A parcel carrier that runs its own sorting halls needs a small, battery-driven tilt-tray robot. It takes one parcel at a loading point, drives over a fenced steel deck, stops beside the right drop hole and tips the parcel in. The carrier will run fleets of these robots in shifts and repair them with its own fitters. Wear parts must therefore change quickly with hand tools, and paper dust must not stop the machine.

The deck is level, with code plates at a 600 mm pitch and hole rims up to 40 mm high. The robot takes its orders by radio. It needs a stop button and status lamps on top. Existing docks charge from behind at 26 V and 50 A, through three sprung shoes at 22 mm pitch, 71 mm above the deck. The middle shoe enables the current.

We expect 2,000 robots a year at a price of about €2,000 each. The maker is a mid-sized machine builder with sheet-metal work, welding, machining, painting and assembly. It buys mouldings, castings, extrusions, springs, circuit boards and plating from outside.

| Need | Target or limit |
|---|---|
| Parcel | up to 5 kg, base 120 x 120 to 280 x 220 mm |
| Parcel's centre, from the tray's middle | up to 90 mm lengthways, 50 mm across |
| Friction of parcel on tray | slides off at up to 0.6 |
| Speed | 3 m/s |
| Acceleration, empty, deck uneven by 3 mm | at least 2 m/s² |
| Stop by button, loaded, from 3 m/s | within 2.5 m |
| Turning on the spot | within a 540 mm circle |
| Loading rim above deck | at most 225 mm |
| Tipping time | at most 0.7 s |
| Mass, empty | at most 13.5 kg |
| Running time | 4 h on a 5-minute charge |
| Openings in the top | keep out a 12 mm test finger |
| Drive wheel change | under 5 minutes, body closed |

**Design reasoning**

**What the deck and the parcel demand**

Loaded, the robot weighs 12 + 5 = 17 kg. Accelerating at 2 m/s² takes 34 N, or 0.65 N m at each of two 76 mm wheels. The hardest lift is a 5 kg parcel 50 mm to the far side of the tray. Running 4 h at an average of 25 W takes 100 Wh.

**Turning and tipping**

1. **Two driven wheels on the middle line, a castor at each end.** With the axle 150 mm off centre, a 480 mm body would sweep 2 x (240 + 150) = 780 mm, far over the limit. With the axle in the middle and the ends arched about it, the robot sweeps 480 mm.

2. **No wiring on the tray.** The tilt motor and the switches that sense the tray stay on the chassis, so no wire crosses the hinge and flexes with every parcel.

3. **It tips sideways, about a hinge near the right edge.** Tipping over an end would make the robot turn at every hole. A hinge under the tray's middle would need little torque, but the tray's edge would drop 178 x sin 50° = 136 mm, into the body. The hinge therefore lies 152 mm right of the middle and 76 mm above the deck. Tipped 50°, the lip stands about 112 mm up, clear of a 40 mm rim, and 49 mm outside the body. There 5 kg pulls over the right tyre with 49 N x 62 mm = 3 N m, while the robot resists with about 20 N m.

4. **Tray shape.** Braking pushes the parcel along the robot, so the ends rise 52 mm and the sides only 18 mm. The discharge side is a 22° ramp. Tipped, it falls 28°, enough only for friction of 0.53. Five ribs at 16° fall 34°, enough for 0.68. At a 52 mm pitch, a 120 mm parcel always lies on two of them.

**Lifting the tray without a brake**

5. **Crank and link.** The lift needs 49 N x 0.202 m = 9.9 N m for the parcel and at most 1.7 N m for the 1.15 kg tray assembly: 11.6 N m. A motor directly on the hinge would have to hold the tipped tray with current or a brake. Here a 50:1 gearmotor with 6.4 N m turns a 17.5 mm crank that pulls a 40 mm tail. It gives the hinge about 13.5 N m at mid-stroke and more toward both ends. The crank stands at dead centre when tipped. It could draw the tray 2° below level, so the tray lands on its four rubber-tipped posts with nothing to set. At 60 rpm the 160° stroke takes 0.44 s, plus ramps.

   The link pulls with about 11.6 / 0.035 = 330 N, 21 mm from the gearbox flange. That is about 6.9 N m with the load held still, against the 630 N x 12 mm = 7.6 N m allowed. Acceleration adds to it, so the start must be ramped gently.

6. **Two gooseneck arms through the roof.** They are 8 mm 6061 plate, 60 mm apart, in slots 11.8 mm wide that stop the test finger. The load leans the arms back, so the slots leave 2.9 mm behind each and 0.9 mm ahead. A 6 mm aluminium carrier reaches back from the arms under the load.

**Driving round a camera in the middle**

7. **Belt drives.** The code camera must look down at the turning centre. A motor with encoder is 100 mm long. In line behind an axle bearing 105 mm from the middle, it would end inside the camera's 68 mm hood. Each motor therefore lies beside its axle. A toothed belt with 18 and 48 teeth also costs less than a planetary gearbox, which the price favours. It gives 0.48 x 2.67 x 0.9 = 1.15 N m at the wheel. At 3 m/s the motor turns at about 2,000 of its 3,000 rpm.

8. **A bearing outboard of the motor pulley.** At the motor's 1.43 N m peak the belt pulls 1.43 / 0.0086 = 166 N, and the motor shaft may take 78 N. A die-cast housing holds a 688 bearing in line with the motor and slides with it to tension the belt.

9. **Wheels.** The grey tyre is TPU, moulded onto an aluminium hub. One M5 screw in the hub's dish holds the wheel on its keyed 12 mm axle, which runs in two sealed 6001 bearings.

10. **A sprung front castor.** Four rigid wheels would lift a drive wheel over a hollow. The front castor hangs on an arm and is pressed down with 22 N, rising by 2 N/mm. It can rise 6 mm and drop 4 mm. With one castor 3 mm up, the tyres still carry an estimated 56 N when empty and at rest. With the tyres in a hollow 3 mm deep, both castors stand up and the front one is pushed in 3 mm further, which takes another 2 x 6 N off the tyres and leaves 44 N. Pulling away at 2 m/s², with the centre of mass some 65 mm up, shifts about 12 x 2 x 0.065 / 0.17 = 9 N of that to the rear castor. The tyres keep about 35 N, where a friction of 0.8 calls for 12 x 2 / 0.8 = 30 N. A castor pressed down with 32 N would leave them only 35 - 2 x 10 = 15 N, enough for 15 x 0.8 / 12 = 1.0 m/s². The weaker spring has its price: in a button stop the rear castor lifts about 10 / 2 = 5 mm further, at most until the front one has risen its 6 mm.

**Body, power and wiring**

11. **A sheet pan carries the machine; two mouldings cover it.** The pan is 3 mm 5052, laser cut and folded, and needs no die of its own. The shells are PC-ABS. At 2,000 a year their moulds pay, and they form flutes, screw columns, posts and guards that a folded cover would need as separate pieces. Drive brackets and pulley housings, 4,000 of each a year, are die cast and machined only at fits, seats and screw holes, because milling them from solid would strain the price.

12. **Battery.** A lithium titanate pack of 24 V and 6 Ah holds 144 Wh and accepts 50 A, which brings 100 Wh in 5 minutes. It stands on the left, opposite the hinge.

13. **Charging contacts.** Three silver-plated copper strips lie behind a rear window, 71 mm above the deck and at 22 mm pitch, as the docks' shoes do. The middle one is set back 5 mm, so it makes last and breaks first. A wall behind the window shuts the body off, down to 3 mm above the strips.

14. **Leads.** The wheel motors' leads run apart from the encoder and camera leads. Three leads are tied to the tilt gearbox: the tilt motor's and two encoders'. The upper shell's leads have loops, so that it can be lifted before they are unplugged. A sheet cover shields the control board below the arm slots.

**How the pieces are made**

- Injection moulded: shells, tray, tyres, camera hood, contact holder.
- Die cast, then bored: drive brackets, pulley housings.
- Laser cut, some folded: pan, tilt frame, arms, carrier, crank, link, castor mounts, battery strap and cradle, board cover.
- Turned: hubs, axles, pins, spacers, sleeves, spring post and cap.
- Bought: motors, gearmotor, belts, pulleys, bearings, castors, battery, camera, radio, connectors.

**Order of assembly**

1. Build each drive, the tilt gear and both castors aside. Pick the hinge shims and set the two Hall switches.
2. Fit drives, castors, camera, contacts, boards, tilt gear and battery to the pan.
3. Lower the pan onto the lower shell's pegs and screw it down from below.
4. Fit the antenna and push on the wheels.
5. Plug in the upper shell's leads, then the battery. Lower the shell over the arms and drive its eight screws.
6. Screw on carrier and tray.

For service, a wheel needs one screw and the tray four. Opening the body takes fourteen, and belts and castors need at least that; how quickly they change is to be tested.

**Check against the brief**

| Target | Verdict |
|---|---|
| 5 kg, off centre | static lift met: 11.6 of 13.5 N m; the start and the sag to be tested |
| Parcel base | met for a central parcel: the largest lies flat on the floor; off centre it leans on a wall or the ramp, to be tested |
| Friction 0.6 | 0.68 on the ribs, but missed on the last 4 mm before the rim, where the plain ramp allows only 0.53; the ribs must run on to the rim, then be tested |
| 3 m/s | the motors reach it at about 2,000 of 3,000 rpm; the castors' rated speed is to be confirmed with their maker |
| 2 m/s² empty | met by estimate: 35 N on the tyres, where 30 N are needed; to be tested |
| Stop in 2.5 m | estimate 2.1 m; the braking resistor for it is still to be sized, then tested |
| 540 mm circle | met: 480 mm |
| Rim 225 mm | met: 201 mm |
| Tipping 0.7 s | 0.44 s plus ramps; how short the gearbox's bearing lets them be with 5 kg off centre is to be worked out, then tested |
| 13.5 kg | estimate 12 kg; to be weighed |
| 4 h on 5 minutes | narrowly missed: energy balances only without charging losses; to be tested. Question to the buyer: may the robot stay 6 minutes, which bring 120 Wh? |
| 12 mm finger | 11.8 mm as drawn; with 0.2 mm to spare, the moulded slots are to be gauged |
| Wheel change | one screw; time to be tested |
| Button, lamps, radio | drawn: a latching stop button and three lamps on top, a 2.4 GHz radio inside |
| Paper dust | sealed wheel bearings, but the arm slots stay open; to be tested |
| €2,000 | not costed, which must be done before release; belts, castings, mouldings and stock castors serve it |

Weak spots:

- The tray's rear end sinks an estimated 5 mm under a central 5 kg, and 8 to 11 mm with the parcel far aft, so it leaves the rear posts last.
- Beyond the ribs, the plain ramp sheds only parcels with friction up to 0.53, short of the 0.6 asked. The ribs must run on to the rim.
- The lip ends 49 mm outside the body, so a parcel needs its sliding speed to reach the hole. Question to the buyer: how far from the robot does the hole begin?
- A button stop under load lifts the rear castor, and more with the parcel far forward; the weak castor spring accounts for up to 5 mm of that. This stays open until the margin against tipping forward is worked out for a tall parcel.
- There is no holding brake, which only a level deck allows.
- The camera sees a circle of about 75 mm on the deck, so the code must be readable within it; the buyer has yet to give its size.

Open points, not yet in the model that follows:

- Ramp ribs: must run on to the rim, for friction of 0.6 all the way.
- Time at the dock: holds up the release until the buyer agrees to 6 minutes, since 5 fall short of the 4 h.

design.py (build123d, millimetres) builds the pieces and their assembly, and ends with product, the parts list, where each made piece names the folder of its shop programs. Its other words: bodies: what moves as one, the first standing still; joins: how the copies of a body hold; joints: a tree, each at 0 in the pose drawn; stops: copies that meet at the end of a range; loops: pins that close a linkage; couples: gears, screws, belts and cables; rolls: how it runs on the floor; springs: their two ends; cables: drawn only; order: each copy with the way it comes from, and how far; show: about six seconds of the product at work; along: threaded on before the wire is fixed; in_place: wound, tied or threaded where it sits; carries: the load of its use; yearly: how many are made in a year; spec: the ratings, loads, sizes and flows of such a product; drives: what moves each axis; tools: tool points with their payload; unit: two parts of one bought reducer or screw. Part 1 of 4:

FILE: design.py
"""Tilt-tray parcel sorting robot. X points ahead, Y to the left; the origin is on the floor under the axle."""
import math
from functools import cache

from build123d import *


CLEAR = {3: 3.4, 4: 4.5, 5: 5.5, 6: 6.6}  # clearance holes, ISO 273 medium
PITCH = {3: 0.5, 4: 0.7, 5: 0.8, 6: 1, 8: 1}  # coarse, but for the switches' M8 x 1
CLINCH_HOLE = {4: 5.4, 5: 6.4}  # for self-clinching nuts
LEAD_IN = 0.4  # chamfer at the mouth of fitted and tapped holes
PRESS = 0.02  # a hole for a pressed pin or ring is reamed or bored so much under size
SINK = {4: 9.2, 5: 11.4}  # countersinks for ISO 10642
UP, DOWN = (Align.CENTER, Align.CENTER, Align.MIN), (Align.CENTER, Align.CENTER, Align.MAX)


def toward(u, v, length, angle):
    return u + length * math.cos(math.radians(angle)), v + length * math.sin(math.radians(angle))


# Shells
LENGTH, WIDTH, CORNER_R = 480, 376, 70  # at the seam; the ends are arcs about the turning centre
CLEARANCE, SEAM_Z, TOP_Z = 12, 71, 132
WALL, DRAFT = 3, 1.5
SHOULDER_R, HEEL_R = 18, 6
INSIDE_R, RIB_ROOT_R = WALL / 2, WALL / 4  # where walls meet inside, and at the roots of ribs
SHUT_OFF = 3  # the sides of the charging window and of the axle slots lean so much, for the mould's halves to shut on
LIP_W, LIP_H, LIP_PLAY = 1.4, 2.5, 0.2  # the lower shell's lip locates the upper one
SEAM_GAP = 0.6  # shadow line
FLUTE_W, FLUTE_Z, FLUTE_INSET, FLUTE_BLEND = 14, 77, 10, 1.5  # flutes that lead down to the shell screws
FLUTE_THIN = 0.75  # their walls are this share of the shell's, so that their rims don't sink
SIDE_FLUTES = [(-65, 1), (65, 1), (-65, -1), (120, -1)]  # x and side
END_FLUTE_ANGLE = 33
COLUMN_W, COLUMN_Z, COLUMN_CORE_W, COLUMN_CORE_L, COLUMN_CORE_Z, BOSS_D = 11.4, 65, 7.2, 10, 62.5, 10.6  # screw columns, cored from below
INSERT_D, INSERT_L = 5.6, 8  # hole for a heat-set M4 insert, 6.3 over its knurl
ARCH_W, ARCH_TOP_W, ARCH_Z, ARCH_R = 90, 52, 84, 18  # a flat top, and shoulders that slope down to the seam
WELL_Y, WELL_R, WELL_BLEND, AXLE_SLOT_W, AXLE_SLOT_R = 161, 6, 2, 24, 8
GUARD_T, GUARD_Z = 1.2, SEAM_Z + LIP_H + 0.5  # in the upper shell the wells go on as thin walls that guard the belts
WINDOW_W, WINDOW_Z0, WINDOW_Z1, WINDOW_R = 82, 48, 94, 2  # charging window in the rear end
NOTCH_DEPTH = 20  # window and slots are cut so far across their wall
BAFFLE_X, BAFFLE_Y = -193, WINDOW_W / 2 + 4  # a wall from the roof shuts the body off behind that window
POST_X, POST_Y, POST_D, POST_H, POST_FOOT_R = 187, 58, 17, 8, 1.5
TIP_D, TIP_STEM_D, TIP_BARB_D = 13, 6, 7.4
ARM_XS, ARM_T = (62, 122), 8
TILT_X = sum(ARM_XS) / 2
SLOT_W, SLOT_Y0, SLOT_Y1, SLOT_LEAD_IN = 11.8, -165, 32, 0.8  # too narrow for a 12 mm finger
SLOT_SETBACK = 1  # the load lies behind the arms and leans them back, so the slots leave more room behind them than ahead
SLOT_XS = [x - SLOT_SETBACK for x in ARM_XS]
LAMP_PLACES, LAMP_D = [(198, y) for y in (-25, 0, 25)], 8
BUTTON_X, BUTTON_D = 212, 12
ROOF_RIB_XS, ROOF_RIB_L, ROOF_RIB_T, ROOF_RIB_H = (-160, -100, -30, 30, 92, 160), 270, 1.8, 6
BLISTER_Y, BLISTER_L, BLISTER_W, BLISTER_H = 144, 46, 29, 2  # under the axle pulleys
SEAT_D, COLLAR_T = 11, 2
PEGS, PEG_D, PEG_H, PEG_HOLE_D, PEG_SLIDE = [(TILT_X, -15), (TILT_X, 85)], 4, 8, 4.2, 2  # they locate the chassis, in a hole and a slot

# Tray
TRAY_LENGTH, TRAY_WIDTH, TRAY_END_R, TRAY_CORNER_R = 394, 312, 225, 76  # the line that its walls rise from
TRAY_Z, TRAY_WALL = 148, 3
SIDE_RISE, SIDE_FLARE = 18, 19  # the low sides
RAMP_IN = 25  # on the right the wall starts so much further in, as a straight ramp of 22 degrees
RAMP_RIBS, RAMP_RIB_PITCH, RAMP_RIB_L, RAMP_RIB_T = 5, 52, 64, 2.4  # parcels slide out on these, at 16 degrees to the floor
PEAK_RISE, PEAK_FLARE, PEAK_HALF_W = 52, 40, 138  # the two peaked ends
RIM_LAND, TRAY_BLEND = 1.8, 0.1  # the floor sweeps into the walls over this share of their height
SKIRT_H, SKIRT_T, SKIRT_GAP = 6, 2, 26  # rib round the underside, with a gap at each post
TRAY_SCREW_YS = (-60, 20)
TRAY_SCREWS = [(x, y) for x in ARM_XS for y in TRAY_SCREW_YS]
SLEEVE_D, SLEEVE_L, SLEEVE_PRESS, SLEEVE_SINK_D, SLEEVE_LEAD_IN = 8, 3, 0.08, 7.4, 0.2  # the tray's screws tighten on metal sleeves
TRAY_PAD_D, TRAY_PAD_H, TRAY_SPRUE_D = 12, 2, 5
TRAY_RIB_T, TRAY_RIB_XS, TRAY_RIB_YS = 1.8, (-150, -90, -30, 30, 92, 150), (-95, -20, 35, 95)
CARRIER_T, CARRIER_BAR, CARRIER_R, CARRIER_X0, CARRIER_KNEE_X, CARRIER_Y = 6, 24, 8, -123, -50, 78  # a frame on the arms reaches back under the load
CARRIER_TOP_Z, CARRIER_SCREW_Y = TRAY_Z - TRAY_WALL - TRAY_PAD_H, 0
CARRIER_SCREWS = [(x, CARRIER_SCREW_Y) for x in ARM_XS]

# Wheels
WHEEL_D, WHEEL_W, WHEEL_Y = 76, 24, 163  # WHEEL_Y is the inner face
AXLE_Z = WHEEL_D / 2
HUB_D, DISH_D, DISH_DEPTH, WHEEL_WASHER_T = 55, 29, 5, 2
HUB_RECESS_D, HUB_RECESS = 51, 0.6  # the face lies a little inside a thin rim
HUB_RIM_D, HUB_RIM_INSET, HUB_BOSS_D, HUB_BOSS_L = 66, 7, 20, 8
RIM_HOLE_D, RIM_PCD, RIM_HOLES = 3.5, 60, 12  # the tyre is moulded through these holes in the rim, which key it
TYRE_SIDE_D, TYRE_SHOULDER, TREAD_GROOVE, TREAD_GROOVE_PITCH, TREAD_NOTCHES = 61, 6, 0.8, 5, 36

# Chassis pan
CHASSIS_Z, CHASSIS_T, CHASSIS_FLANGE_H = 18, 3, 18
DECK_Z = CHASSIS_Z + CHASSIS_T
CHASSIS_X, CHASSIS_END_Y, CHASSIS_Y, CHASSIS_SIDE_X = 216, 62, 168, 132  # its flat, to where the bends begin
EDGE_BREAK = 0.4  # on both edges of the camera's opening, through which a finger wipes the window
CHASSIS_NOTCH_X, CHASSIS_NOTCH_Y = 54, 135  # for the wheel wells and belts
CHASSIS_SCREWS = [(x, y) for x in (-178, 178) for y in (-90, 90)] + [(80, 158), (-80, -158), (20, 70), (20, -70)]

# Wheel drives, given for the left one
AXLE_D, AXLE_SEAT_D, AXLE_FREE_D, AXLE_HEAD_D, AXLE_HEAD_L, AXLE_TAP_L = 12, 12.01, 11.97, 16, 3, 14  # the bearing seat is k6
KEY_W, KEY_L, KEY_DEPTH, KEYWAY_R = 4, 16, 2.5, 7.8  # DIN 6885 for a 12 shaft
BEARING_OD, BEARING_W, BEARING_BORE_D, BEARING_LIP_D, BORE_LEAD_IN = 28, 8, 28.01, 24, 0.7  # 6001; the bore is H7, so that the axle slides in with its bearings on
BORE_GROOVE_D, BORE_GROOVE_W = 29.4, 1.3  # DIN 472 for a 28 bore
AXLE_RELIEF_D, AXLE_RELIEF_W = 11.4, 1.5
SPACER_L, SPACER_OD, SPACER_ID = 8, 16, 12.2
INNER_BEARING_Y = 105
OUTER_BEARING_Y = INNER_BEARING_Y + BEARING_W + SPACER_L
PULLEY_Y, PULLEY_W = OUTER_BEARING_Y + BEARING_W + SPACER_L, 18
AXLE_L = WHEEL_Y + WHEEL_W - DISH_DEPTH - 0.5 - INNER_BEARING_Y
AXLE_SEAT_L = 2 * BEARING_W + SPACER_L
AXLE_KEYS = (41, 64)  # from the shoulder to the middle of each
BELT_PITCH, BELT_TEETH, BELT_W, AXLE_TEETH, MOTOR_TEETH = 3, 100, 15, 48, 18  # HTD 3M, 2.67 to 1
BELT_C, MOTOR_RISE = 99.47, 10
BELT_ANGLE = math.degrees(math.asin(MOTOR_RISE / BELT_C))
MOTOR_X = BELT_C * math.cos(math.radians(BELT_ANGLE))
MOTOR_SQUARE, MOTOR_PILOT_D, MOTOR_PCD, MOTOR_SHAFT_D, MOTOR_L, ENCODER_L = 40, 30, 46, 8, 78, 22  # 40 servo flange
MOTOR_SHOULDER_D, MOTOR_SHOULDER_L, MOTOR_SHAFT_L, MOTOR_TAP_L = 10, 3, 26, 8  # lengths along the shaft count from the flange
MOTOR_KEY_W, MOTOR_KEY_L, MOTOR_KEY_Z, MOTOR_KEY_R, MOTOR_KEYWAY_R = 3, 10, 12, 5.2, 5.4  # DIN 6885 for an 8 shaft
PULLEY_FLANGE_D, PULLEY_FLANGE_T, MOTOR_PULLEY_L = 21, 1, 18.5
END_BEARING_OD, END_BEARING_W, END_RING_OD, END_SEAT_D = 16, 5, 10.6, 16.01  # a 688 outboard of the pulley takes most of the belt's pull; its outer ring floats in an H7 seat
END_BEARING_Z, END_WASHER_D, END_WASHER_T = MOTOR_SHOULDER_L + MOTOR_PULLEY_L, 10, 1  # an end screw clamps inner ring and pulley against the shaft's shoulder
HOUSING_SQUARE, HOUSING_T, HOUSING_STOCK, HOUSING_H = 45, 3.5, 0.4, END_BEARING_Z + END_BEARING_W  # the pulley housing holds motor and bearing in line, and slides with them to tighten the belt
CUP_D, CUP_CORE_D, CUP_MOUTH_X, END_HUB_D, HOUSING_PILOT_D, HOUSING_PILOT_L = 35, 29.2, -3, 24, MOTOR_PILOT_D + 0.02, HOUSING_T + 1
EAR_X, EAR_D, EAR_BOSS_D, EAR_BOSS_L, EAR_WASHER_T = 30, 18, 10.8, 7.5, 1
MOTOR_HOLES = [(MOTOR_PCD / 2 * math.cos(math.radians(a)), MOTOR_PCD / 2 * math.sin(math.radians(a))) for a in (45, 135, 225, 315)]
BRACKET_Y, BRACKET_T, BRACKET_DEPTH, BRACKET_BOSS_D, BRACKET_STOCK = 134, 5, 31, 37, 1.2  # BRACKET_Y is its outer face
FOOT_X0, FOOT_X1, FOOT_T, SPOT_FACE_D, SPOT_FACE_T, BELT_TAKE_UP = -37, 141, 5, 10, 4.5, 3
FOOT_SCREW_XS, FOOT_SCREW_Y, DOWEL_XS, DOWEL_Y, DOWEL_D, DOWEL_SLIP_D = (-30, 30, 68, 134), 121, (-30, 68), 110, 4, 4.1
BRACKET_RIB_X, BRACKET_TOP = 49, BRACKET_BOSS_D / 2 + 3
EAR_SCREWS = [(MOTOR_X + side * EAR_X, MOTOR_RISE) for side in (-1, 1)]

# Tilt gear: a crank pulls the arms' tails through a link, swinging over the top to a dead centre at tipped
HINGE_Y, HINGE_Z, TILT = -152, 76, 50
ARM_W, ARM_BEND_R, ARM_RISE, ARM_UPRIGHT_Y = 16, 22, 14, -64
ARM_FOOT_Y0, ARM_FOOT_Y1, ARM_FOOT_H, ARM_TAP_L = ARM_UPRIGHT_Y - ARM_W / 2, 28, 14, 16
ARM_TOP_Z = CARRIER_TOP_Z - CARRIER_T
ARM_HUB_D, TAIL_L, TAIL_ANGLE, TAIL_END_D, MAGNET_R, MAGNET_SEAT_D, MAGNET_L = 24, 40, -100, 18, 24, 6.1, 3
TIE_PIN_D, TIE_BODY_D, TIE_PIN_R, TIE_BOSS_D = 10, 13, 36, 22  # a shouldered pin spaces the two arms and makes them turn as one
HINGE_D, HINGE_SHAFT_D, BUSH_OD, HINGE_GROOVE_D, HINGE_GROOVE_W, EXTERNAL_CIRCLIP_T = 10, 9.96, 12, 9.6, 1.1, 1  # grooves to DIN 471
OVERTRAVEL = 2  # the crank could draw the tray so far below level: it lands on its posts with nothing to set
LINK_L, LINK_T, LINK_W, LINK_END_D, LINK_KNEE, LINK_KNEE_R = 76, 8, 12, 16, (65, 16), 14  # the link arches over the gearbox's shaft, and so pulls close to its bearing
PIN_D, PIN_BUSH_OD, CRANK_PIN_D, CRANK_BUSH_OD, CRANK_PIN_M, BUSH_FLANGE_T, BUSH_PLAY = 6, 8, 8, 10, 6, 1, 0.04
CRANK_R, CRANK_T, CRANK_HUB_D, CRANK_END_D = TAIL_L * math.sin(math.radians((TILT + OVERTRAVEL) / 2)), 10, 26, 16
PIN_Y, PIN_Z = toward(HINGE_Y, HINGE_Z, TAIL_L, TAIL_ANGLE)
CRANK_Y, CRANK_Z = toward(*toward(HINGE_Y, HINGE_Z, TAIL_L, TAIL_ANGLE + TILT), LINK_L - CRANK_R, TAIL_ANGLE + (TILT - OVERTRAVEL) / 2 + 90)
PIN_REACH = math.hypot(CRANK_Y - PIN_Y, CRANK_Z - PIN_Z)
LINK_ANGLE = math.degrees(math.atan2(CRANK_Z - PIN_Z, CRANK_Y - PIN_Y) + math.acos((LINK_L**2 + PIN_REACH**2 - CRANK_R**2) / (2 * LINK_L * PIN_REACH)))
CRANK_PIN_Y, CRANK_PIN_Z = toward(PIN_Y, PIN_Z, LINK_L, LINK_ANGLE)
CRANK_ANGLE = math.degrees(math.atan2(CRANK_Z - CRANK_PIN_Z, CRANK_Y - CRANK_PIN_Y))  # of its keyway
GEARBOX_D, GEARBOX_L, GEARBOX_PILOT_D, GEARBOX_PCD, GEARBOX_SHAFT_D, TILT_MOTOR_L, TILT_ENCODER_L, TILT_RATIO = 52, 53, 32, 44, 12, 45, 18, 50
GEARBOX_SHAFT_L, GEARBOX_KEY_L = 25, 20
GEARBOX_HOLES = [(GEARBOX_PCD / 2 * math.cos(math.radians(a)), GEARBOX_PCD / 2 * math.sin(math.radians(a))) for a in (45, 135, 225, 315)]
SHIM_OD, SHIM_T, HINGE_PLAY = 16, 1, 0.2  # shims at both ends, picked in steps of 0.1, take up the scatter of the frame's bends and of the arms' plate
FRAME_T, FRAME_GAP, FRAME_Y0, FRAME_Y1, FRAME_EAR_Y1 = 3, BUSH_FLANGE_T + SHIM_T + HINGE_PLAY / 2, -167, -38, -112
FRAME_X0, FRAME_X1 = ARM_XS[0] - ARM_T / 2 - FRAME_GAP, ARM_XS[1] + ARM_T / 2 + FRAME_GAP  # inside its walls
FRAME_SCREW_XS, FRAME_SCREW_YS = (84, 108), (-136, -48)
FRAME_SCREWS, FRAME_DOWELS = [(x, y) for x in FRAME_SCREW_XS for y in FRAME_SCREW_YS], [(sum(FRAME_SCREW_XS) / 2, y) for y in FRAME_SCREW_YS]
GEARBOX_X, CRANK_X = FRAME_X0 - FRAME_T, FRAME_X0 + 2.9
LINK_X = CRANK_X + CRANK_T + 0.2 + BUSH_FLANGE_T  # its rear face
WAVE_OD, WAVE_ID, WAVE_T, WAVE_GAP = 16, 10.2, 0.2, 0.8  # a wave washer, 1.23 high when free, under each circlip takes up the frame's tolerance and keeps the shaft from creeping round
HINGE_HELD = FRAME_X1 - FRAME_X0 + 2 * (FRAME_T + WAVE_GAP + EXTERNAL_CIRCLIP_T - HINGE_GROOVE_W)  # between the shaft's grooves; the circlips bear on their outer flanks
HINGE_L = HINGE_HELD + 7
SWITCH_D, SWITCH_L, SWITCH_X = 8, 30, ARM_XS[1] + ARM_T / 2 + 1.2  # each switch is set to its gap after shimming, and locked by its nut
SWITCH_PLACES = [toward(HINGE_Y, HINGE_Z, MAGNET_R, TAIL_ANGLE + a) for a in (0, TILT)]

# Castors: the rear one under a bridge, the front one on a sprung arm
CASTOR_X, CASTOR_D, CASTOR_W, CASTOR_H, CASTOR_TRAIL, CASTOR_PLATE, CASTOR_PITCH, CASTOR_HOLE_D = 170, 40, 16, 54, 13, 42, 32, 72
CASTOR_SWAY = 10  # the front opening is so much longer, for the arm's swing
BRIDGE_W, BRIDGE_SPAN, BRIDGE_FOOT_Y = 44, 83, 65
BRIDGE_SCREWS = [(-CASTOR_X + x, y) for x in (-12, 12) for y in (-57, 57)]
SWING_X, SWING_T, SWING_W, SWING_H, SWING_Y, SWING_END = 173, 2, 53, 20, 56, 13  # pivot at +SWING_Y, spring at -SWING_Y
PIVOT_Z, PIVOT_D, PIVOT_PIN_D, PIVOT_GROOVE_D, PIVOT_GROOVE_W, PIVOT_BUSH_OD, PIVOT_BRACKET_L = 66, 6, 5.95, 5, 0.75, 8, 22
PIVOT_SPAN = SWING_W + 2 * BUSH_FLANGE_T + 1
PIVOT_HELD = PIVOT_SPAN + 2 * CHASSIS_T + 0.6  # between the pin's grooves
PIVOT_PIN_L = PIVOT_HELD + 4.8
PIVOT_SCREWS = [(SWING_X + x, SWING_Y) for x in (-12, 12)]
STOP_D, STEM_D, STEM_HOLE_D, CAP_D, CAP_T, POST_TAP_L = 14, 8, 11, 20, 2, 13
RISE_GAP, DROOP_GAP = 13, 9  # at the stops: the castor rises 6 and drops 4
SPRING_WIRE, SPRING_OD, SPRING_COILS, SPRING_L, SPRING_FREE = 1.2, 18, 9, 40, 62  # 11 N as fitted, which the arm doubles at the castor
BUFFER_H, BUFFER_BORE = 4, STEM_D - 0.4  # a rubber ring, stretched over the stem, is the upper stop
STOP_REACH = 2 * SWING_Y + STOP_D / 2
SWING_UP, SWING_DOWN = (-math.degrees(math.atan2(gap - drop, STOP_REACH) + math.asin(drop / math.hypot(gap - drop, STOP_REACH)))
                        for gap, drop in ((RISE_GAP, PIVOT_Z - CASTOR_H - SWING_T), (-DROOP_GAP, PIVOT_Z - CASTOR_H)))

# Code camera at the turning centre
CAMERA_HOLE_D, GLASS_D, GLASS_T, GASKET_T, GASKET_SQUEEZE = 60, 59.5, 2, 3, 1
GASKET_OD, GASKET_ID, CAMERA_COLLAR_D = 19, 11, CAMERA_HOLE_D + 6  # the foam ring between lens and window keeps the lamps' reflection out of the lens
HOOD_D, HOOD_H, HOOD_WALL, HOOD_LEDGE, HOOD_EAR_R, HOOD_EAR_T, HOOD_BOSS_H = 68, 78, 2.5, 2.5, 42, 3, 3
HOOD_R = HOOD_WALL / 2  # its inside corners, but for the window's seat
HOOD_SCREWS = [(HOOD_EAR_R * math.cos(math.radians(a)), HOOD_EAR_R * math.sin(math.radians(a))) for a in (0, 120, 240)]
CAMERA_W, CAMERA_H, CAMERA_PITCH, LENS_D, LENS_L = 36, 11, 28, 14, 18
RING_OD, RING_ID, RING_LEAD, RING_PLUG_SLOT = 52, 17, (0, 22), (11, 6)
BOARD_T = 1.6
RING_Z = DECK_Z + HOOD_H - HOOD_WALL - HOOD_BOSS_H
LEDGE_H = HOOD_H - LENS_L - GASKET_T + GASKET_SQUEEZE  # the window is stuck under this ledge

# Battery, low and opposite the hinge
BATTERY_X, BATTERY_Y, BATTERY_L, BATTERY_W, BATTERY_H, BATTERY_PLAY = -92, 76, 88, 160, 92, 0.6
STRAP_T, STRAP_W, STRAP_Y, STRAP_FOOT, CRADLE_T, CRADLE_H, CRADLE_W = 2, 26, 83, 22, 1, 20, 76
PAD_L, PAD_W, PAD_R, PAD_T, PAD_SQUEEZE = CRADLE_W - 6, BATTERY_W - 12, 5, 6, 2
BATTERY_Z = DECK_Z + CRADLE_T + PAD_T - PAD_SQUEEZE
STRAP_H = PAD_T - PAD_SQUEEZE + BATTERY_H  # inside
STRAP_SCREWS = [(BATTERY_X + side * (BATTERY_L / 2 + STRAP_FOOT - 8), STRAP_Y) for side in (-1, 1)]

# Charging contacts behind the rear window
HOLDER_Z, HOLDER_WALL, HOLDER_R, HOLDER_BACK_X = 46, 2.5, 232, -194
HOLDER_INSIDE_R, HOLDER_BRIM = HOLDER_WALL / 2, 1.5  # the floor reaches past the cheeks, to take their roots
CHEEK_X, CHEEK_L, HOLDER_RIB_X, HOLDER_RIB_L, HOLDER_RIB_T = HOLDER_BACK_X - 0.3, 33, -222, 8, 2
HOLDER_SCREWS, HOLDER_EAR_W = [(-206, y) for y in (-52, 52)], 20
PLATE_Z, PLATE_T, PLATE_X1 = 66, 3, -165
PLATE_SCREWS, PLATE_SCREW_DEPTH = [(-198, y) for y in (-34, 34)], 7.5
STRIP_W, STRIP_T, STRIP_R, STRIP_X0, STRIP_X1, STRIP_SCREW_X, STRIP_STUD_X = 16, 2, 3, -229, -172, -207, -180
STRIP_PITCH, PILOT_SETBACK, STRIP_NOSE_T, STRIP_RAMP = 22, 5, 0.8, 20  # the middle strip makes last and breaks first; the dock's shoes ride up the noses
STRIP_PLACES = [(0, -STRIP_PITCH), (PILOT_SETBACK, 0), (0, STRIP_PITCH)]
STRIP_SCREWS, STRIP_STUDS = ([(at + x, y) for x, y in STRIP_PLACES] for at in (STRIP_SCREW_X, STRIP_STUD_X))
LUG_ANGLE, LUG_L, LUG_NUT_ROOM = -25, 22, 9  # each lug is screwed to a nut clinched in its strip, with no laminate between

# Boards: the control board is stacked over the power board
BOARD_X0, BOARD_X1, BOARD_Y0, POWER_Y1, CONTROL_Y1, BOARD_MARGIN = 38, 140, -28, 100, 42, 7
POWER_Z, STACK_H = DECK_Z + 60, 20
CONTROL_Z = POWER_Z + BOARD_T + STACK_H
COVER_RISE, COVER_T, COVER_EAVES, COVER_LIP_H, COVER_NOTCH = 10, 1, 5, 7, 18  # a cover sheds what falls through the arms' slots
COVER_Z = CONTROL_Z + BOARD_T + COVER_RISE
FRONT_HOLES, MIDDLE_HOLES, BACK_HOLES = ([(x, y) for x in (BOARD_X0 + BOARD_MARGIN, BOARD_X1 - BOARD_MARGIN)] for y in (BOARD_Y0 + BOARD_MARGIN, CONTROL_Y1 - BOARD_MARGIN, POWER_Y1 - BOARD_MARGIN))
HEADER_AT, HEADER_PINS = (104, 32), 12  # two rows at 2.54
PH_WAYS, PH_PITCH = {"wide": 8, "medium": 6, "narrow": 4, "small": 2}, 2  # JST PH; the lamps and the stop button each have a size that fits nowhere else
CONNECTORS = {"battery": (16, 8.4, 16.5, 16), "motor": (12, 5.4, 13, 10), **{kind: (PH_PITCH * (ways + 1), 5, 7.6, 10) for kind, ways in PH_WAYS.items()}}  # XT60, MR30 and PH: width, height, socket's depth, plug's reach
POWER_PINS = {"battery": (16.4, 7.2, 2, 2.7), "motor": (13.2, 3.5, 3, 1.9)}  # behind the mouth, pitch, count, hole
SOCKETS = {  # kind, board, place on its edge, and the way it faces
    "battery": ("battery", POWER_Z, BOARD_X0, 79, 180),
    "left motor": ("motor", POWER_Z, 109, BOARD_Y0, -90),
    "right motor": ("motor", POWER_Z, BOARD_X0, 52, 180),
    "tilt motor": ("motor", POWER_Z, 69, BOARD_Y0, -90),
    "button": ("small", POWER_Z, BOARD_X1, 54, 0),
    "left encoder": ("wide", CONTROL_Z, 119, BOARD_Y0, -90),
    "right encoder": ("wide", CONTROL_Z, 88, BOARD_Y0, -90),
    "tilt encoder": ("wide", CONTROL_Z, 63, BOARD_Y0, -90),
    "lamps": ("medium", CONTROL_Z, BOARD_X1, 17, 0),
    "level switch": ("narrow", CONTROL_Z, BOARD_X1, 3, 0),
    "tipped switch": ("narrow", CONTROL_Z, BOARD_X1, -9, 0),
    "camera": ("narrow", CONTROL_Z, 58, CONTROL_Y1, 90),
    "light": ("narrow", CONTROL_Z, 70, CONTROL_Y1, 90),
    "battery data": ("narrow", CONTROL_Z, 82, CONTROL_Y1, 90),
}
RADIO_AT, RADIO_H = (52, 6), 3
COAX_AT, COAX_D, COAX_Z = (RADIO_AT[0] - 4, RADIO_AT[1] + 6.3), 1.2, CONTROL_Z + BOARD_T + RADIO_H
ANTENNA_X, ANTENNA_Z, ANTENNA_LEAD_AT = 97, 62, (16, 0, -2.4)  # stuck inside the lower shell's left wall, so that it stays when the upper shell comes off
COAX_TIE_AT, COAX_TIE_REACH = Vector(*MIDDLE_HOLES[0], CONTROL_Z - STACK_H / 2), 4.8  # its lead is tied to a standoff between the boards
CLIP_SCREWS, CLIP_TURNS, CLIP_REACH = [(-15, 62.5), (111.5, -26)], (90, 180), 10.5  # one for each wheel motor's lead
TIE_X, TIE_ANGLES = 6, (55, 65, 75)  # three leads are tied to the tilt gearbox

# Catalogue sizes of bought units
PARALLEL_KEY_B = 4  # width
PARALLEL_KEY_H = 4  # height
PARALLEL_KEY_L = 16  # length over the round ends
PARALLEL_KEY_CHAMFER = 0.2  # chamfer of the long edges
SHOULDER_SCREW_L = 10  # shoulder length
SHOULDER_SCREW_B = 11  # thread length below the shoulder, neck included
SHOULDER_SCREW_NECK = 4.58  # neck diameter between thread and shoulder
SHOULDER_SCREW_NECKW = 2.6  # neck length, without thread
SHOULDER_SCREW_HEAD = 13  # head diameter
SHOULDER_SCREW_K = 5.5  # head height
PANEL_PUSH_BUTTON_BARREL = 12  # barrel thread, major diameter
PANEL_PUSH_BUTTON_HEAD = 14  # head diameter
PANEL_PUSH_BUTTON_HEAD_H = 1.5  # head height
PANEL_PUSH_BUTTON_BUTTON = 9  # button diameter
PANEL_PUSH_BUTTON_RAISE = 0.3  # how far the button stands above the head
PANEL_PUSH_BUTTON_TRAVEL = 1.5  # button travel
PANEL_PUSH_BUTTON_THREAD_L = 12  # threaded length behind the panel's front
PANEL_PUSH_BUTTON_DEPTH = 18  # depth behind the panel's front, without the tabs
PANEL_PUSH_BUTTON_TABS = [[-2.5, 0], [2.5, 0]]  # tabs' places, x and y
PANEL_PUSH_BUTTON_TAB_L = 5  # tab length
PANEL_PUSH_BUTTON_NUT = 14  # nut across flats
PANEL_PUSH_BUTTON_PANEL = 2  # panel thickness for which the nut is drawn
PANEL_PUSH_BUTTON_RING = []  # diameter of the light ring, on lit sizes
HEXAGON_STANDOFF_M = 4  # thread, major diameter
HEXAGON_STANDOFF_L = 60  # length
HEXAGON_STANDOFF_AF = 7  # width across flats
HEXAGON_STANDOFF_DEPTH = 10  # thread depth from each end; half of L where it runs right through
HEXAGON_STANDOFF_MALE_M = 4  # both threads, major diameter
HEXAGON_STANDOFF_MALE_PITCH = 0.7  # thread pitch
HEXAGON_STANDOFF_MALE_STUD = 8  # stud length
HEXAGON_STANDOFF_MALE_AF = 7  # width across flats
EXTERNAL_CIRCLIP_LUG = 3.3  # height of the lugs, across the ring
EXTERNAL_CIRCLIP_B = 1.8  # ring's width opposite the gap
EXTERNAL_CIRCLIP_HOLE = 1.5  # plier holes
EXTERNAL_CIRCLIP_WIDE = 3  # width of a lug, along the ring
EXTERNAL_CIRCLIP_GROOVE = HINGE_GROOVE_D  # groove diameter
EXTERNAL_CIRCLIP_GAP = 2.4  # gap between the lugs, fitted


def outline(inset=0.0, length=LENGTH, width=WIDTH, end_r=LENGTH / 2, corner_r=CORNER_R, right_in=0.0):
    """Straight sides, arched ends and round corners, set in evenly from the given sizes; the right side may lie further in."""
    sides = (width / 2 - inset, right_in + inset - width / 2)
    with BuildSketch() as plan:
        with Locations((0, right_in / 2)):
            Rectangle(2 * length, sides[0] - sides[1])
        for end in (-1, 1):
            with Locations((end * (length / 2 - end_r), 0)):
                Circle(end_r - inset, mode=Mode.INTERSECT)
        fillet(plan.vertices().filter_by(lambda v: any(abs(v.Y - y) < 0.01 for y in sides)), corner_r - inset)
    return plan.sketch


def at_z(z, sketch):
    return Pos(0, 0, z) * sketch


def creases(part, low, high):
    """The edges at which two faces meet at an angle, with their middle between two heights."""
    normals = {}
    for face in part.faces():
        for edge in face.edges().filter_by(lambda edge: edge.length > 0.01 and low < (edge @ 0.5).Z < high):
            normals.setdefault(edge, []).append(face.normal_at(edge @ 0.5))
    return ShapeList(edge for edge, sides in normals.items() if sides[0].get_angle(sides[-1]) > 30)


def notch(x, y, turn, width, width_z, start_z, end_z, radius):
    """The room of a notch in a wall, that wide at one height; it narrows all round toward its closed end."""
    with BuildPart() as room:
        with BuildSketch(Plane.XY.offset(start_z)):
            with Locations(Location((x, y), turn)):
                Rectangle(NOTCH_DEPTH, width + 2 * abs(width_z - start_z) * math.tan(math.radians(SHUT_OFF)))
        extrude(amount=end_z - start_z, taper=SHUT_OFF)
        fillet(room.edges().group_by(Axis.Z, reverse=end_z < start_z)[-1].sort_by(SortBy.LENGTH)[:2], radius)
    return room.part


def shell_screw_places():
    """The eight shell screws, each with its X pointing out through the wall."""
    sides = [Location((x, side * (WIDTH / 2 - FLUTE_INSET)), 90 * side) for x, side in SIDE_FLUTES]
    ends = [Rot(0, 0, turn + side * END_FLUTE_ANGLE) * Pos(LENGTH / 2 - FLUTE_INSET, 0) for turn in (0, 180) for side in (-1, 1)]
    return sides + ends


def flute_outline(width):
    """At each shell screw a U that opens outward."""
    with BuildSketch() as flutes:
        with Locations(*[place * Pos(FLUTE_INSET, 0) for place in shell_screw_places()]):
            SlotCenterToCenter(2 * FLUTE_INSET, width)
    return flutes.sketch


@cache
def upper_body(inset):
    with BuildPart() as body:
        extrude(at_z(SEAM_Z, outline(inset)), amount=TOP_Z - SEAM_Z - inset, taper=DRAFT)
        fillet(body.edges().group_by(Axis.Z)[-1], SHOULDER_R - inset)
        extrude(at_z(FLUTE_Z - inset, flute_outline(FLUTE_W + 2 * FLUTE_THIN * inset)), amount=TOP_Z - SEAM_Z, taper=-1, mode=Mode.SUBTRACT)
        if not inset:  # each flute's rim runs over the shoulder and down both sides
            fillet(body.edges(Select.NEW).filter_by(lambda edge: edge.bounding_box().min.Z > TOP_Z - SHOULDER_R - 1), FLUTE_BLEND)
        with BuildSketch(Plane.XY.offset(TOP_Z - inset)):  # posts
            with GridLocations(2 * POST_X, 2 * POST_Y, 2, 2):
                Circle(POST_D / 2 - inset)
        extrude(amount=POST_H, taper=5)
        fillet(body.edges(Select.LAST).group_by(Axis.Z)[0], POST_FOOT_R + inset)
    return body.part


@cache
def upper_notches():
    """The tops of the wheel arches and of the charging window."""
    with BuildPart() as notches:
        with BuildSketch(Plane.XZ.offset(WELL_Y), Plane.XZ.offset(-WIDTH / 2 - 10)) as arch:
            Polygon((ARCH_W / 2, SEAM_Z), (ARCH_TOP_W / 2, ARCH_Z), (-ARCH_TOP_W / 2, ARCH_Z), (-ARCH_W / 2, SEAM_Z), align=None)
            fillet(arch.vertices().group_by(Axis.Y)[-1], ARCH_R)
        extrude(amount=WIDTH / 2 + 10 - WELL_Y)
        add(notch(WALL - LENGTH / 2, 0, 0, WINDOW_W, SEAM_Z, SEAM_Z - WALL, WINDOW_Z1, WINDOW_R))
    return notches.part


def guard_outline(inset):
    """The wheel wells, and the room behind the charging window."""
    with BuildSketch() as guards:
        add(well_outline(inset))
        with Locations((BAFFLE_X + inset, 0)):
            RectangleRounded(LENGTH / 4, 2 * (BAFFLE_Y + inset), 2 + inset, align=(Align.MAX, Align.CENTER))
    return guards.sketch


def slot_outline():
    with BuildSketch() as slots:
        with Locations(*[(x, (SLOT_Y0 + SLOT_Y1) / 2) for x in SLOT_XS]):
            RectangleRounded(SLOT_W, SLOT_Y1 - SLOT_Y0, 2)
    return slots.sketch


def upper_room():
    """The hollow above the lip, which the guards part in four."""
    with BuildPart() as guards:
        for inset, taper, mode in (((WALL + GUARD_T) / 2, -1, Mode.ADD), ((WALL - GUARD_T) / 2, 1, Mode.SUBTRACT)):
            extrude(at_z(GUARD_Z, guard_outline(inset)), amount=TOP_Z - GUARD_Z, taper=taper, mode=mode)
    with BuildPart() as room:
        add(upper_body(WALL))
        split(bisect_by=Plane.XY.offset(GUARD_Z))
        add(guards.part, mode=Mode.SUBTRACT)
        fillet(creases(room.part, GUARD_Z + 1, TOP_Z).filter_by(lambda edge: not edge.is_closed), INSIDE_R)
        with BuildSketch(Plane.XY.offset(TOP_Z - WALL)):  # ribs under the roof
            with Locations(*[(x, 0) for x in ROOF_RIB_XS]):
                SlotOverall(ROOF_RIB_L, ROOF_RIB_T, rotation=90)
        extrude(amount=-ROOF_RIB_H, taper=1, mode=Mode.SUBTRACT)
        fillet(room.edges(Select.LAST).group_by(Axis.Z)[-1], RIB_ROOT_R)
    return room.part


def make_upper_shell():
    with BuildPart() as shell:
        add(upper_body(0))
        add(upper_room(), mode=Mode.SUBTRACT)
        extrude(at_z(SEAM_Z, outline(WALL - LIP_W - LIP_PLAY)), amount=GUARD_Z - SEAM_Z, taper=DRAFT, mode=Mode.SUBTRACT)
        add(upper_notches(), mode=Mode.SUBTRACT)
        with BuildSketch(Plane.XY.offset(TOP_Z - WALL)):
            add(slot_outline())
            with Locations(*LAMP_PLACES):
                Circle(LAMP_D / 2 + 0.1)
            with Locations((BUTTON_X, 0)):
                Circle(BUTTON_D / 2 + 0.1)
        extrude(amount=WALL, taper=-1, mode=Mode.SUBTRACT)
        extrude(at_z(TOP_Z - SLOT_LEAD_IN, slot_outline()), amount=SLOT_LEAD_IN, taper=-45, mode=Mode.SUBTRACT)
        with Locations(Pos(0, 0, TOP_Z + POST_H)), GridLocations(2 * POST_X, 2 * POST_Y, 2, 2):
            Cylinder(TIP_STEM_D / 2, 2 * WALL, mode=Mode.SUBTRACT)
        with Locations(*[Pos(0, 0, FLUTE_Z) * place for place in shell_screw_places()]):
            Cylinder(CLEAR[4] / 2, 2 * WALL, mode=Mode.SUBTRACT)
    return shell.part


def well_outline(inset):
    with BuildSketch() as wells:
        with GridLocations(0, 2 * WELL_Y + ARCH_W, 1, 2):
            RectangleRounded(ARCH_W + 2 * inset, ARCH_W + 2 * inset, WELL_R + inset)
    return wells.sketch


@cache
def lower_body(inset):
    with BuildPart() as body:
        extrude(at_z(SEAM_Z, outline(inset)), amount=CLEARANCE + inset - SEAM_Z, taper=DRAFT)
        fillet(body.edges().group_by(Axis.Z)[0], HEEL_R - inset)
        extrude(at_z(SEAM_Z, well_outline(inset)), amount=-SEAM_Z, taper=-1, mode=Mode.SUBTRACT)
        if not inset:  # each well's rim runs under the floor and up both sides
            fillet(body.edges(Select.NEW).group_by(Axis.Z)[0], WELL_BLEND)
        with BuildSketch(Plane.XY.offset(CLEARANCE + inset)):  # a blister under each axle pulley
            with GridLocations(0, 2 * BLISTER_Y, 1, 2):
                RectangleRounded(BLISTER_L - 2 * inset, BLISTER_W - 2 * inset, 5 - inset)
        extrude(amount=-BLISTER_H, taper=10)
        with BuildSketch(Plane.XY.offset(CLEARANCE + inset)):  # seats that carry the chassis, with the screw heads sunk below
            with Locations(*CHASSIS_SCREWS):
                Circle(SEAT_D / 2 + inset)
        extrude(amount=CHASSIS_Z - CLEARANCE - WALL, taper=10, mode=Mode.SUBTRACT)
    return body.part


@cache
def lower_notches():
    """The charging window, and the slots that let the axles drop in."""
    with BuildPart() as notches:
        add(notch(WALL - LENGTH / 2, 0, 0, WINDOW_W, SEAM_Z, GUARD_Z, WINDOW_Z0, WINDOW_R))
        for side in (-1, 1):
            add(notch(0, side * (WELL_Y - WALL / 2), 90, AXLE_SLOT_W, AXLE_Z, GUARD_Z, AXLE_Z - AXLE_SLOT_W / 2, AXLE_SLOT_R))
    return notches.part


@cache
def column_cores():
    with BuildPart() as cores:
        with BuildSketch(Plane.XY.offset(COLUMN_CORE_Z)):
            with Locations(*[place * Pos((COLUMN_CORE_L - COLUMN_CORE_W) / 2, 0) for place in shell_screw_places()]):
                RectangleRounded(COLUMN_CORE_L, COLUMN_CORE_W, 2)
        extrude(amount=CLEARANCE - 2 - COLUMN_CORE_Z, taper=-0.6)
    return cores.part


def floor_openings(camera_d, grow=0.0):
    """The openings for the camera and the two castors."""
    with BuildSketch() as openings:
        Circle(camera_d / 2 + grow)
        with Locations((-CASTOR_X, 0)):
            Circle(CASTOR_HOLE_D / 2 + grow)
        with Locations((SWING_X, 0)):
            SlotCenterToCenter(CASTOR_SWAY, CASTOR_HOLE_D + 2 * grow, rotation=90)
    return openings.sketch


def lower_room():
    """The hollow, round the wheel wells and the screw columns."""
    with BuildPart() as room:
        add(lower_body(WALL))
        extrude(at_z(COLUMN_Z, flute_outline(COLUMN_W)), amount=CLEARANCE - COLUMN_Z, taper=-0.6, mode=Mode.SUBTRACT)
        fillet(creases(room.part, CLEARANCE + HEEL_R, COLUMN_Z - 1), INSIDE_R)  # each runs on from its upright, round the heel and over the floor
    return room.part


def make_lower_shell():
    with BuildPart() as lip:
        extrude(at_z(SEAM_Z, outline(WALL - LIP_W)), amount=LIP_H, taper=DRAFT)
        extrude(at_z(SEAM_Z, outline(WALL)), amount=LIP_H, taper=-DRAFT, mode=Mode.SUBTRACT)
        Box(ARCH_W, 2 * WIDTH, 2 * TOP_Z, mode=Mode.SUBTRACT)
    with BuildPart() as shell:
        add(lower_body(0))
        add(lower_room(), mode=Mode.SUBTRACT)
        add(lip.part)
        with BuildSketch(Plane.XY.offset(SEAM_Z)):
            add(outline(-1))
            add(outline(SEAM_GAP), mode=Mode.SUBTRACT)
        extrude(amount=-SEAM_GAP, mode=Mode.SUBTRACT)
        with BuildSketch(Plane.XY.offset(COLUMN_Z)):  # bosses rise from the columns to the flutes' floors
            with Locations(*shell_screw_places()):
                Circle(BOSS_D / 2 + 0.2)
        extrude(amount=FLUTE_Z - WALL - COLUMN_Z, taper=1)
        add([lower_notches(), column_cores()], mode=Mode.SUBTRACT)
        with Locations(*[Pos(0, 0, FLUTE_Z - WALL) * place for place in shell_screw_places()]):
            Hole(INSERT_D / 2, INSERT_L + 1)
        for grow, mode in ((COLLAR_T, Mode.ADD), (0, Mode.SUBTRACT)):  # collars close the gap to the chassis
            extrude(at_z(CHASSIS_Z, floor_openings(CAMERA_COLLAR_D, grow)), amount=CLEARANCE - CHASSIS_Z, taper=-2, mode=mode)
        with Locations(*[(x, y, CLEARANCE + WALL) for x, y in PEGS]):
            Cone(PEG_D / 2 + 0.07, PEG_D / 2 - 0.07, PEG_H, align=UP)
        chamfer(shell.edges(Select.LAST).group_by(Axis.Z)[-1], 2 * LEAD_IN)
        with Locations(*[(x, y, CHASSIS_Z) for x, y in CHASSIS_SCREWS]):
            Cylinder(CLEAR[4] / 2, 2 * WALL, mode=Mode.SUBTRACT)
    return shell.part


def tray_floor(inset=0.0, right_in=RAMP_IN):
    return outline(inset, TRAY_LENGTH, TRAY_WIDTH, TRAY_END_R, TRAY_CORNER_R, right_in)


@cache
def tray_stations():
    """Round the tray: the wall's foot, the rim over it, the way outward, and how far the wall there is the ramp."""
    edge, floor, stations = tray_floor(right_in=0).wire(), tray_floor().wire(), []
    start, power = edge.param_at_point((TRAY_LENGTH / 2, 0, 0)), math.log(PEAK_FLARE / SIDE_FLARE) / math.log(PEAK_RISE / SIDE_RISE)
    for k in range(64):
        place = (start + k / 64) % 1
        point, out = edge.position_at(place), edge.tangent_at(place).cross(Vector(0, 0, 1))
        way, foot = out if out.dot(point) > 0 else -out, floor.closest_points(point)[0]
        rise = SIDE_RISE + (PEAK_RISE - SIDE_RISE) * (1 + math.cos(math.pi * min(abs(point.Y) / PEAK_HALF_W, 1))) / 2
        stations.append((foot, point + way * SIDE_FLARE * (rise / SIDE_RISE) ** power + Vector(0, 0, rise), way, (foot - point).length / RAMP_IN))
    return stations


def wall_points(share, out=0.0, up=0.0):
    """Points round the inside of the tray's wall at a share of its height, moved out and up. The wall is hollow, but for the ramp."""
    points = []
    for foot, rim, way, ramp in tray_stations():
        flare = Vector(rim.X - foot.X, rim.Y - foot.Y) * share * (1 + 0.25 * (1 - ramp) * (1 - share))
        points.append(foot + flare + way * out + Vector(0, 0, TRAY_Z + rim.Z * share + up))
    return points


def closed_curve(points):
    return Wire([Edge.make_spline(points, periodic=True, parameters=list(range(len(points) + 1)))])


def tray_ring(share, out=0.0, up=0.0):
    return closed_curve(wall_points(share, out, up))


def floor_blend():
    """Three curves across the blend: on the floor, in its middle and on the wall."""
    rows = []
    for foot, wall, (_, _, way, _) in zip(wall_points(0), wall_points(TRAY_BLEND), tray_stations()):
        floor = foot - way * (wall - foot).length
        rows.append((floor, (floor + foot * 2 + wall) / 4, wall))
    return [closed_curve(list(points)) for points in zip(*rows)]


@cache
def tray_skins():
    """The faces of the dish above and below the widest line of its rim, and that line."""
    widest, blend = tray_ring(1, 3.2, -0.6), floor_blend()
    inside = [blend[-1], *[tray_ring(share) for share in (0.4, 0.7, 1)]]
    bead = [inside[-1], tray_ring(1, 1.3, 0.6), tray_ring(1, 2.6, 0.3), widest]
    outside = [tray_ring(0, 1.2, -TRAY_WALL), tray_ring(0.33, 2, -2.5), tray_ring(0.67, 2.6, -2.4), tray_ring(1, 3.12, -0.6 - RIM_LAND)]
    above = [Face(blend[0]), *[face for curves in (blend, inside, bead) for face in Shell.make_loft(curves).faces()]]
    below = [Face(outside[0]), *Shell.make_loft(outside).faces(), *Shell.make_loft([outside[-1], widest], ruled=True).faces()]
    return above, below, widest


@cache
def ramp_ribs():
    rim, foot = -TRAY_WIDTH / 2 - SIDE_FLARE, RAMP_IN - TRAY_WIDTH / 2
    with BuildPart() as rib:
        with BuildSketch(Plane.YZ):  # it runs out just under the rim
            Polygon((rim + RAMP_RIB_L, TRAY_Z - 0.5), (rim, TRAY_Z + SIDE_RISE - 0.5), (rim, TRAY_Z + SIDE_RISE - 1), (foot, TRAY_Z - 1), (rim + RAMP_RIB_L, TRAY_Z - 1), align=None)
        extrude(amount=RAMP_RIB_T, both=True)
        with BuildSketch(Plane.XY.offset(TRAY_Z - 1)):
            Rectangle(RAMP_RIB_T, 2 * TRAY_WIDTH)
        extrude(amount=SIDE_RISE + 1, taper=1, mode=Mode.INTERSECT)
    with BuildPart() as ribs:
        with GridLocations(RAMP_RIB_PITCH, 0, RAMP_RIBS, 1):
            add(rib.part)
    return ribs.part

def carrier_outline(grow=0.0):
    """A frame over both arms' feet that widens behind them."""
    (rear, front), (right, left), bar = ARM_XS, TRAY_SCREW_YS, CARRIER_BAR / 2 + grow
    with BuildSketch() as frame:
        for out, mode in ((bar, Mode.ADD), (-bar, Mode.SUBTRACT)):  # the bars' middle line, moved out and in
            side, back, neck = CARRIER_Y + out, CARRIER_X0 - out, rear - CARRIER_BAR / 2 - grow
            Polygon((front + out, right - out), (front + out, left + out), (neck, left + out), (CARRIER_KNEE_X, side), (back, side), (back, -side), (CARRIER_KNEE_X, -side), (neck, right - out), align=None, mode=mode)
        with Locations((rear, (right + left) / 2)):
            Rectangle(2 * bar, left - right)
        fillet(frame.vertices(), CARRIER_R)
    return frame.sketch


@cache
def tray_ribs():
    """Skirt, ribs and screw pads under the tray."""
    under = TRAY_Z - TRAY_WALL
    with BuildPart() as grid:
        for turn, places in ((0, TRAY_RIB_XS), (90, TRAY_RIB_YS)):
            with BuildSketch(Plane.XY.rotated((0, 0, turn)).offset(under + 1)):
                with Locations(*[(place, 0) for place in places]):
                    Rectangle(TRAY_RIB_T, TRAY_LENGTH)
            extrude(amount=-SKIRT_H - 1, taper=1)
        extrude(at_z(under - SKIRT_H, tray_floor(SKIRT_T / 2)), amount=SKIRT_H + 1, mode=Mode.INTERSECT)
    with BuildPart() as ribs:
        extrude(at_z(under - SKIRT_H, tray_floor()), amount=SKIRT_H + 1, taper=-1)
        extrude(at_z(under - SKIRT_H, tray_floor(SKIRT_T)), amount=SKIRT_H + 1, taper=1, mode=Mode.SUBTRACT)
        add(grid.part)
        with BuildSketch(Plane.XY.offset(under - SKIRT_H)):
            with GridLocations(2 * POST_X, 2 * POST_Y, 2, 2):
                Rectangle(2 * SKIRT_GAP, SKIRT_GAP)
        extrude(amount=SKIRT_H + 1, taper=2, mode=Mode.SUBTRACT)
        extrude(at_z(under - SKIRT_H, carrier_outline(1)), amount=SKIRT_H - TRAY_PAD_H, taper=2, mode=Mode.SUBTRACT)  # here the ribs bear on the carrier
        with BuildSketch(Plane.XY.offset(under - TRAY_PAD_H)):
            with Locations(*TRAY_SCREWS):
                Circle(TRAY_PAD_D / 2)
        extrude(amount=TRAY_PAD_H + 1, taper=-30)
        with Locations((0, 0, under - SKIRT_H)):  # root of the sprue
            Cone(TRAY_SPRUE_D / 2, TRAY_SPRUE_D / 2 + 0.3, SKIRT_H + 1, align=UP)
    return ribs.part


def make_tray():
    above, below, _ = tray_skins()
    with BuildPart() as tray:
        add(Solid(Shell(above + below)).fix())
        add([tray_ribs(), ramp_ribs()])
        with Locations(*[(x, y, TRAY_Z) for x, y in TRAY_SCREWS]):
            CounterSinkHole((SLEEVE_D - SLEEVE_PRESS) / 2, SINK[5] / 2, 2 * TRAY_WALL, 90)
    return tray.part


def make_tray_sleeve():
    with BuildPart() as sleeve:
        Cylinder(SLEEVE_D / 2, SLEEVE_L, align=UP)
        chamfer(sleeve.edges().sort_by(Axis.Z)[-1], SLEEVE_LEAD_IN)
        with Locations((0, 0, SLEEVE_L)):
            CounterSinkHole(CLEAR[5] / 2, SLEEVE_SINK_D / 2, SLEEVE_L, 90)
    return sleeve.part


def make_tray_carrier():
    with BuildPart() as carrier:
        extrude(carrier_outline(), amount=CARRIER_T)
        with Locations(*TRAY_SCREWS):
            Hole(CLEAR[5] / 2)
        with Locations(*[(x, y, CARRIER_T) for x, y in CARRIER_SCREWS]):
            CounterSinkHole(CLEAR[5] / 2, SINK[5] / 2, CARRIER_T, 90)
    return carrier.part


def make_post_tip():
    height = TRAY_Z - TRAY_WALL - TOP_Z - POST_H
    with BuildPart() as tip:
        with BuildSketch(Plane.XZ) as section:
            Polygon((0, -WALL - 4), (TIP_STEM_D / 2 - 1, -WALL - 4), (TIP_BARB_D / 2, -WALL - 0.6), (TIP_BARB_D / 2, -WALL), (TIP_STEM_D / 2, -WALL), (TIP_STEM_D / 2, 0), (TIP_D / 2, 0), (TIP_D / 2 - 1, height), (0, height), align=None)
            fillet(section.vertices().group_by(Axis.Y)[-1].sort_by(Axis.X)[-1], 1.2)
        revolve(axis=Axis.Z)
    return tip.part


# Wheels and their drives


def led_hole(diameter, depth):
    """A fitted or tapped hole with a lead-in chamfer."""
    CounterSinkHole(diameter / 2, diameter / 2 + LEAD_IN, depth, 90)


def bore_profile(diameter=AXLE_D, key_w=KEY_W, keyway_r=KEYWAY_R):
    """A bore with its keyway toward +X."""
    with BuildSketch() as bore:
        Circle(diameter / 2)
        Rectangle(keyway_r, key_w, align=(Align.MIN, Align.CENTER))
    return bore.sketch


def hub_section():
    """Half the hub's section as (radius, height), from the bore at the inner end round to the bore in the dish."""
    bore, rim, face, floor = AXLE_D / 2, HUB_RIM_D / 2, HUB_D / 2, WHEEL_W - DISH_DEPTH
    return [(bore, -HUB_BOSS_L + 0.5), (bore + 0.5, -HUB_BOSS_L), (HUB_BOSS_D / 2 - 0.5, -HUB_BOSS_L), (HUB_BOSS_D / 2, -HUB_BOSS_L + 0.5), (HUB_BOSS_D / 2, 0), (face, 0), (face, HUB_RIM_INSET), (rim, HUB_RIM_INSET),
            (rim, WHEEL_W - HUB_RIM_INSET), (face, WHEEL_W - HUB_RIM_INSET), (face, WHEEL_W - 0.6), (face - 0.6, WHEEL_W),
            (HUB_RECESS_D / 2, WHEEL_W), (HUB_RECESS_D / 2 - HUB_RECESS, WHEEL_W - HUB_RECESS), (DISH_D / 2, WHEEL_W - HUB_RECESS), (DISH_D / 2 - 2, floor), (bore, floor)]


RIM_HOLE_PLACES = [toward(0, 0, RIM_PCD / 2, 360 * k / RIM_HOLES) for k in range(RIM_HOLES)]


def make_wheel_hub():
    with BuildPart() as hub:
        with BuildSketch(Plane.XZ):
            Polygon(*hub_section(), align=None)
        revolve(axis=Axis.Z)
        extrude(bore_profile(), amount=WHEEL_W, both=True, mode=Mode.SUBTRACT)
        with Locations(*RIM_HOLE_PLACES):
            Hole(RIM_HOLE_D / 2)
    return hub.part


def make_tyre():
    side, tread, face, rim = TYRE_SIDE_D / 2, WHEEL_D / 2, HUB_D / 2, HUB_RIM_D / 2
    slope = math.degrees(math.atan2(TYRE_SHOULDER, tread - side))
    with BuildPart() as tyre:
        with BuildSketch(Plane.XZ) as section:
            Polygon((face, 0), (side, 0), (tread, TYRE_SHOULDER), (tread, WHEEL_W - TYRE_SHOULDER), (side, WHEEL_W), (face, WHEEL_W), (face, WHEEL_W - HUB_RIM_INSET), (rim, WHEEL_W - HUB_RIM_INSET), (rim, HUB_RIM_INSET), (face, HUB_RIM_INSET), align=None)
            fillet(section.vertices().group_by(Axis.X)[-1], 4)
            with Locations((tread, WHEEL_W / 2)), GridLocations(0, TREAD_GROOVE_PITCH, 1, 2):
                Circle(TREAD_GROOVE, mode=Mode.SUBTRACT)
        revolve(axis=Axis.Z)
        with Locations(*[(x, y, WHEEL_W / 2) for x, y in RIM_HOLE_PLACES]):
            Cylinder(RIM_HOLE_D / 2, WHEEL_W - 2 * HUB_RIM_INSET)
        for z, way in ((TYRE_SHOULDER / 2, -1), (WHEEL_W - TYRE_SHOULDER / 2, 1)):  # notches in both shoulders
            with PolarLocations((side + tread) / 2, TREAD_NOTCHES), Locations(Location((0, 0, z), (0, way * slope, 0))):
                Box(2 * TYRE_SHOULDER + 1, 1.4, 1.2, mode=Mode.SUBTRACT)
    return tyre.part


def make_axle():
    with BuildPart() as axle:
        with BuildSketch(Plane.XZ):
            Polygon((0, -AXLE_HEAD_L), (AXLE_HEAD_D / 2, -AXLE_HEAD_L), (AXLE_HEAD_D / 2, 0), (AXLE_RELIEF_D / 2, 0), (AXLE_RELIEF_D / 2, AXLE_RELIEF_W), (AXLE_SEAT_D / 2, AXLE_RELIEF_W), (AXLE_SEAT_D / 2, AXLE_SEAT_L),
                    (AXLE_FREE_D / 2, AXLE_SEAT_L + 0.5), (AXLE_FREE_D / 2, AXLE_L - 2 * LEAD_IN), (AXLE_FREE_D / 2 - 2 * LEAD_IN, AXLE_L), (0, AXLE_L), align=None)
        revolve(axis=Axis.Z)
        with BuildSketch(Plane.YZ.offset(AXLE_D / 2 - KEY_DEPTH)):
            with Locations(*[(0, z) for z in AXLE_KEYS]):
                SlotOverall(KEY_L, KEY_W, rotation=90)
        extrude(amount=KEY_W, mode=Mode.SUBTRACT)
        with Locations((0, 0, AXLE_L)):
            led_hole(5, AXLE_TAP_L)
    return axle.part


def make_sleeve(outside, bore, length):
    with BuildPart() as sleeve:
        Cylinder(outside / 2, length, align=UP)
        Hole(bore / 2)
    return sleeve.part


def make_bearing_spacer():
    with BuildPart() as spacer:
        add(make_sleeve(SPACER_OD, SPACER_ID, SPACER_L))
        chamfer(spacer.edges().filter_by(GeomType.CIRCLE), LEAD_IN)
    return spacer.part
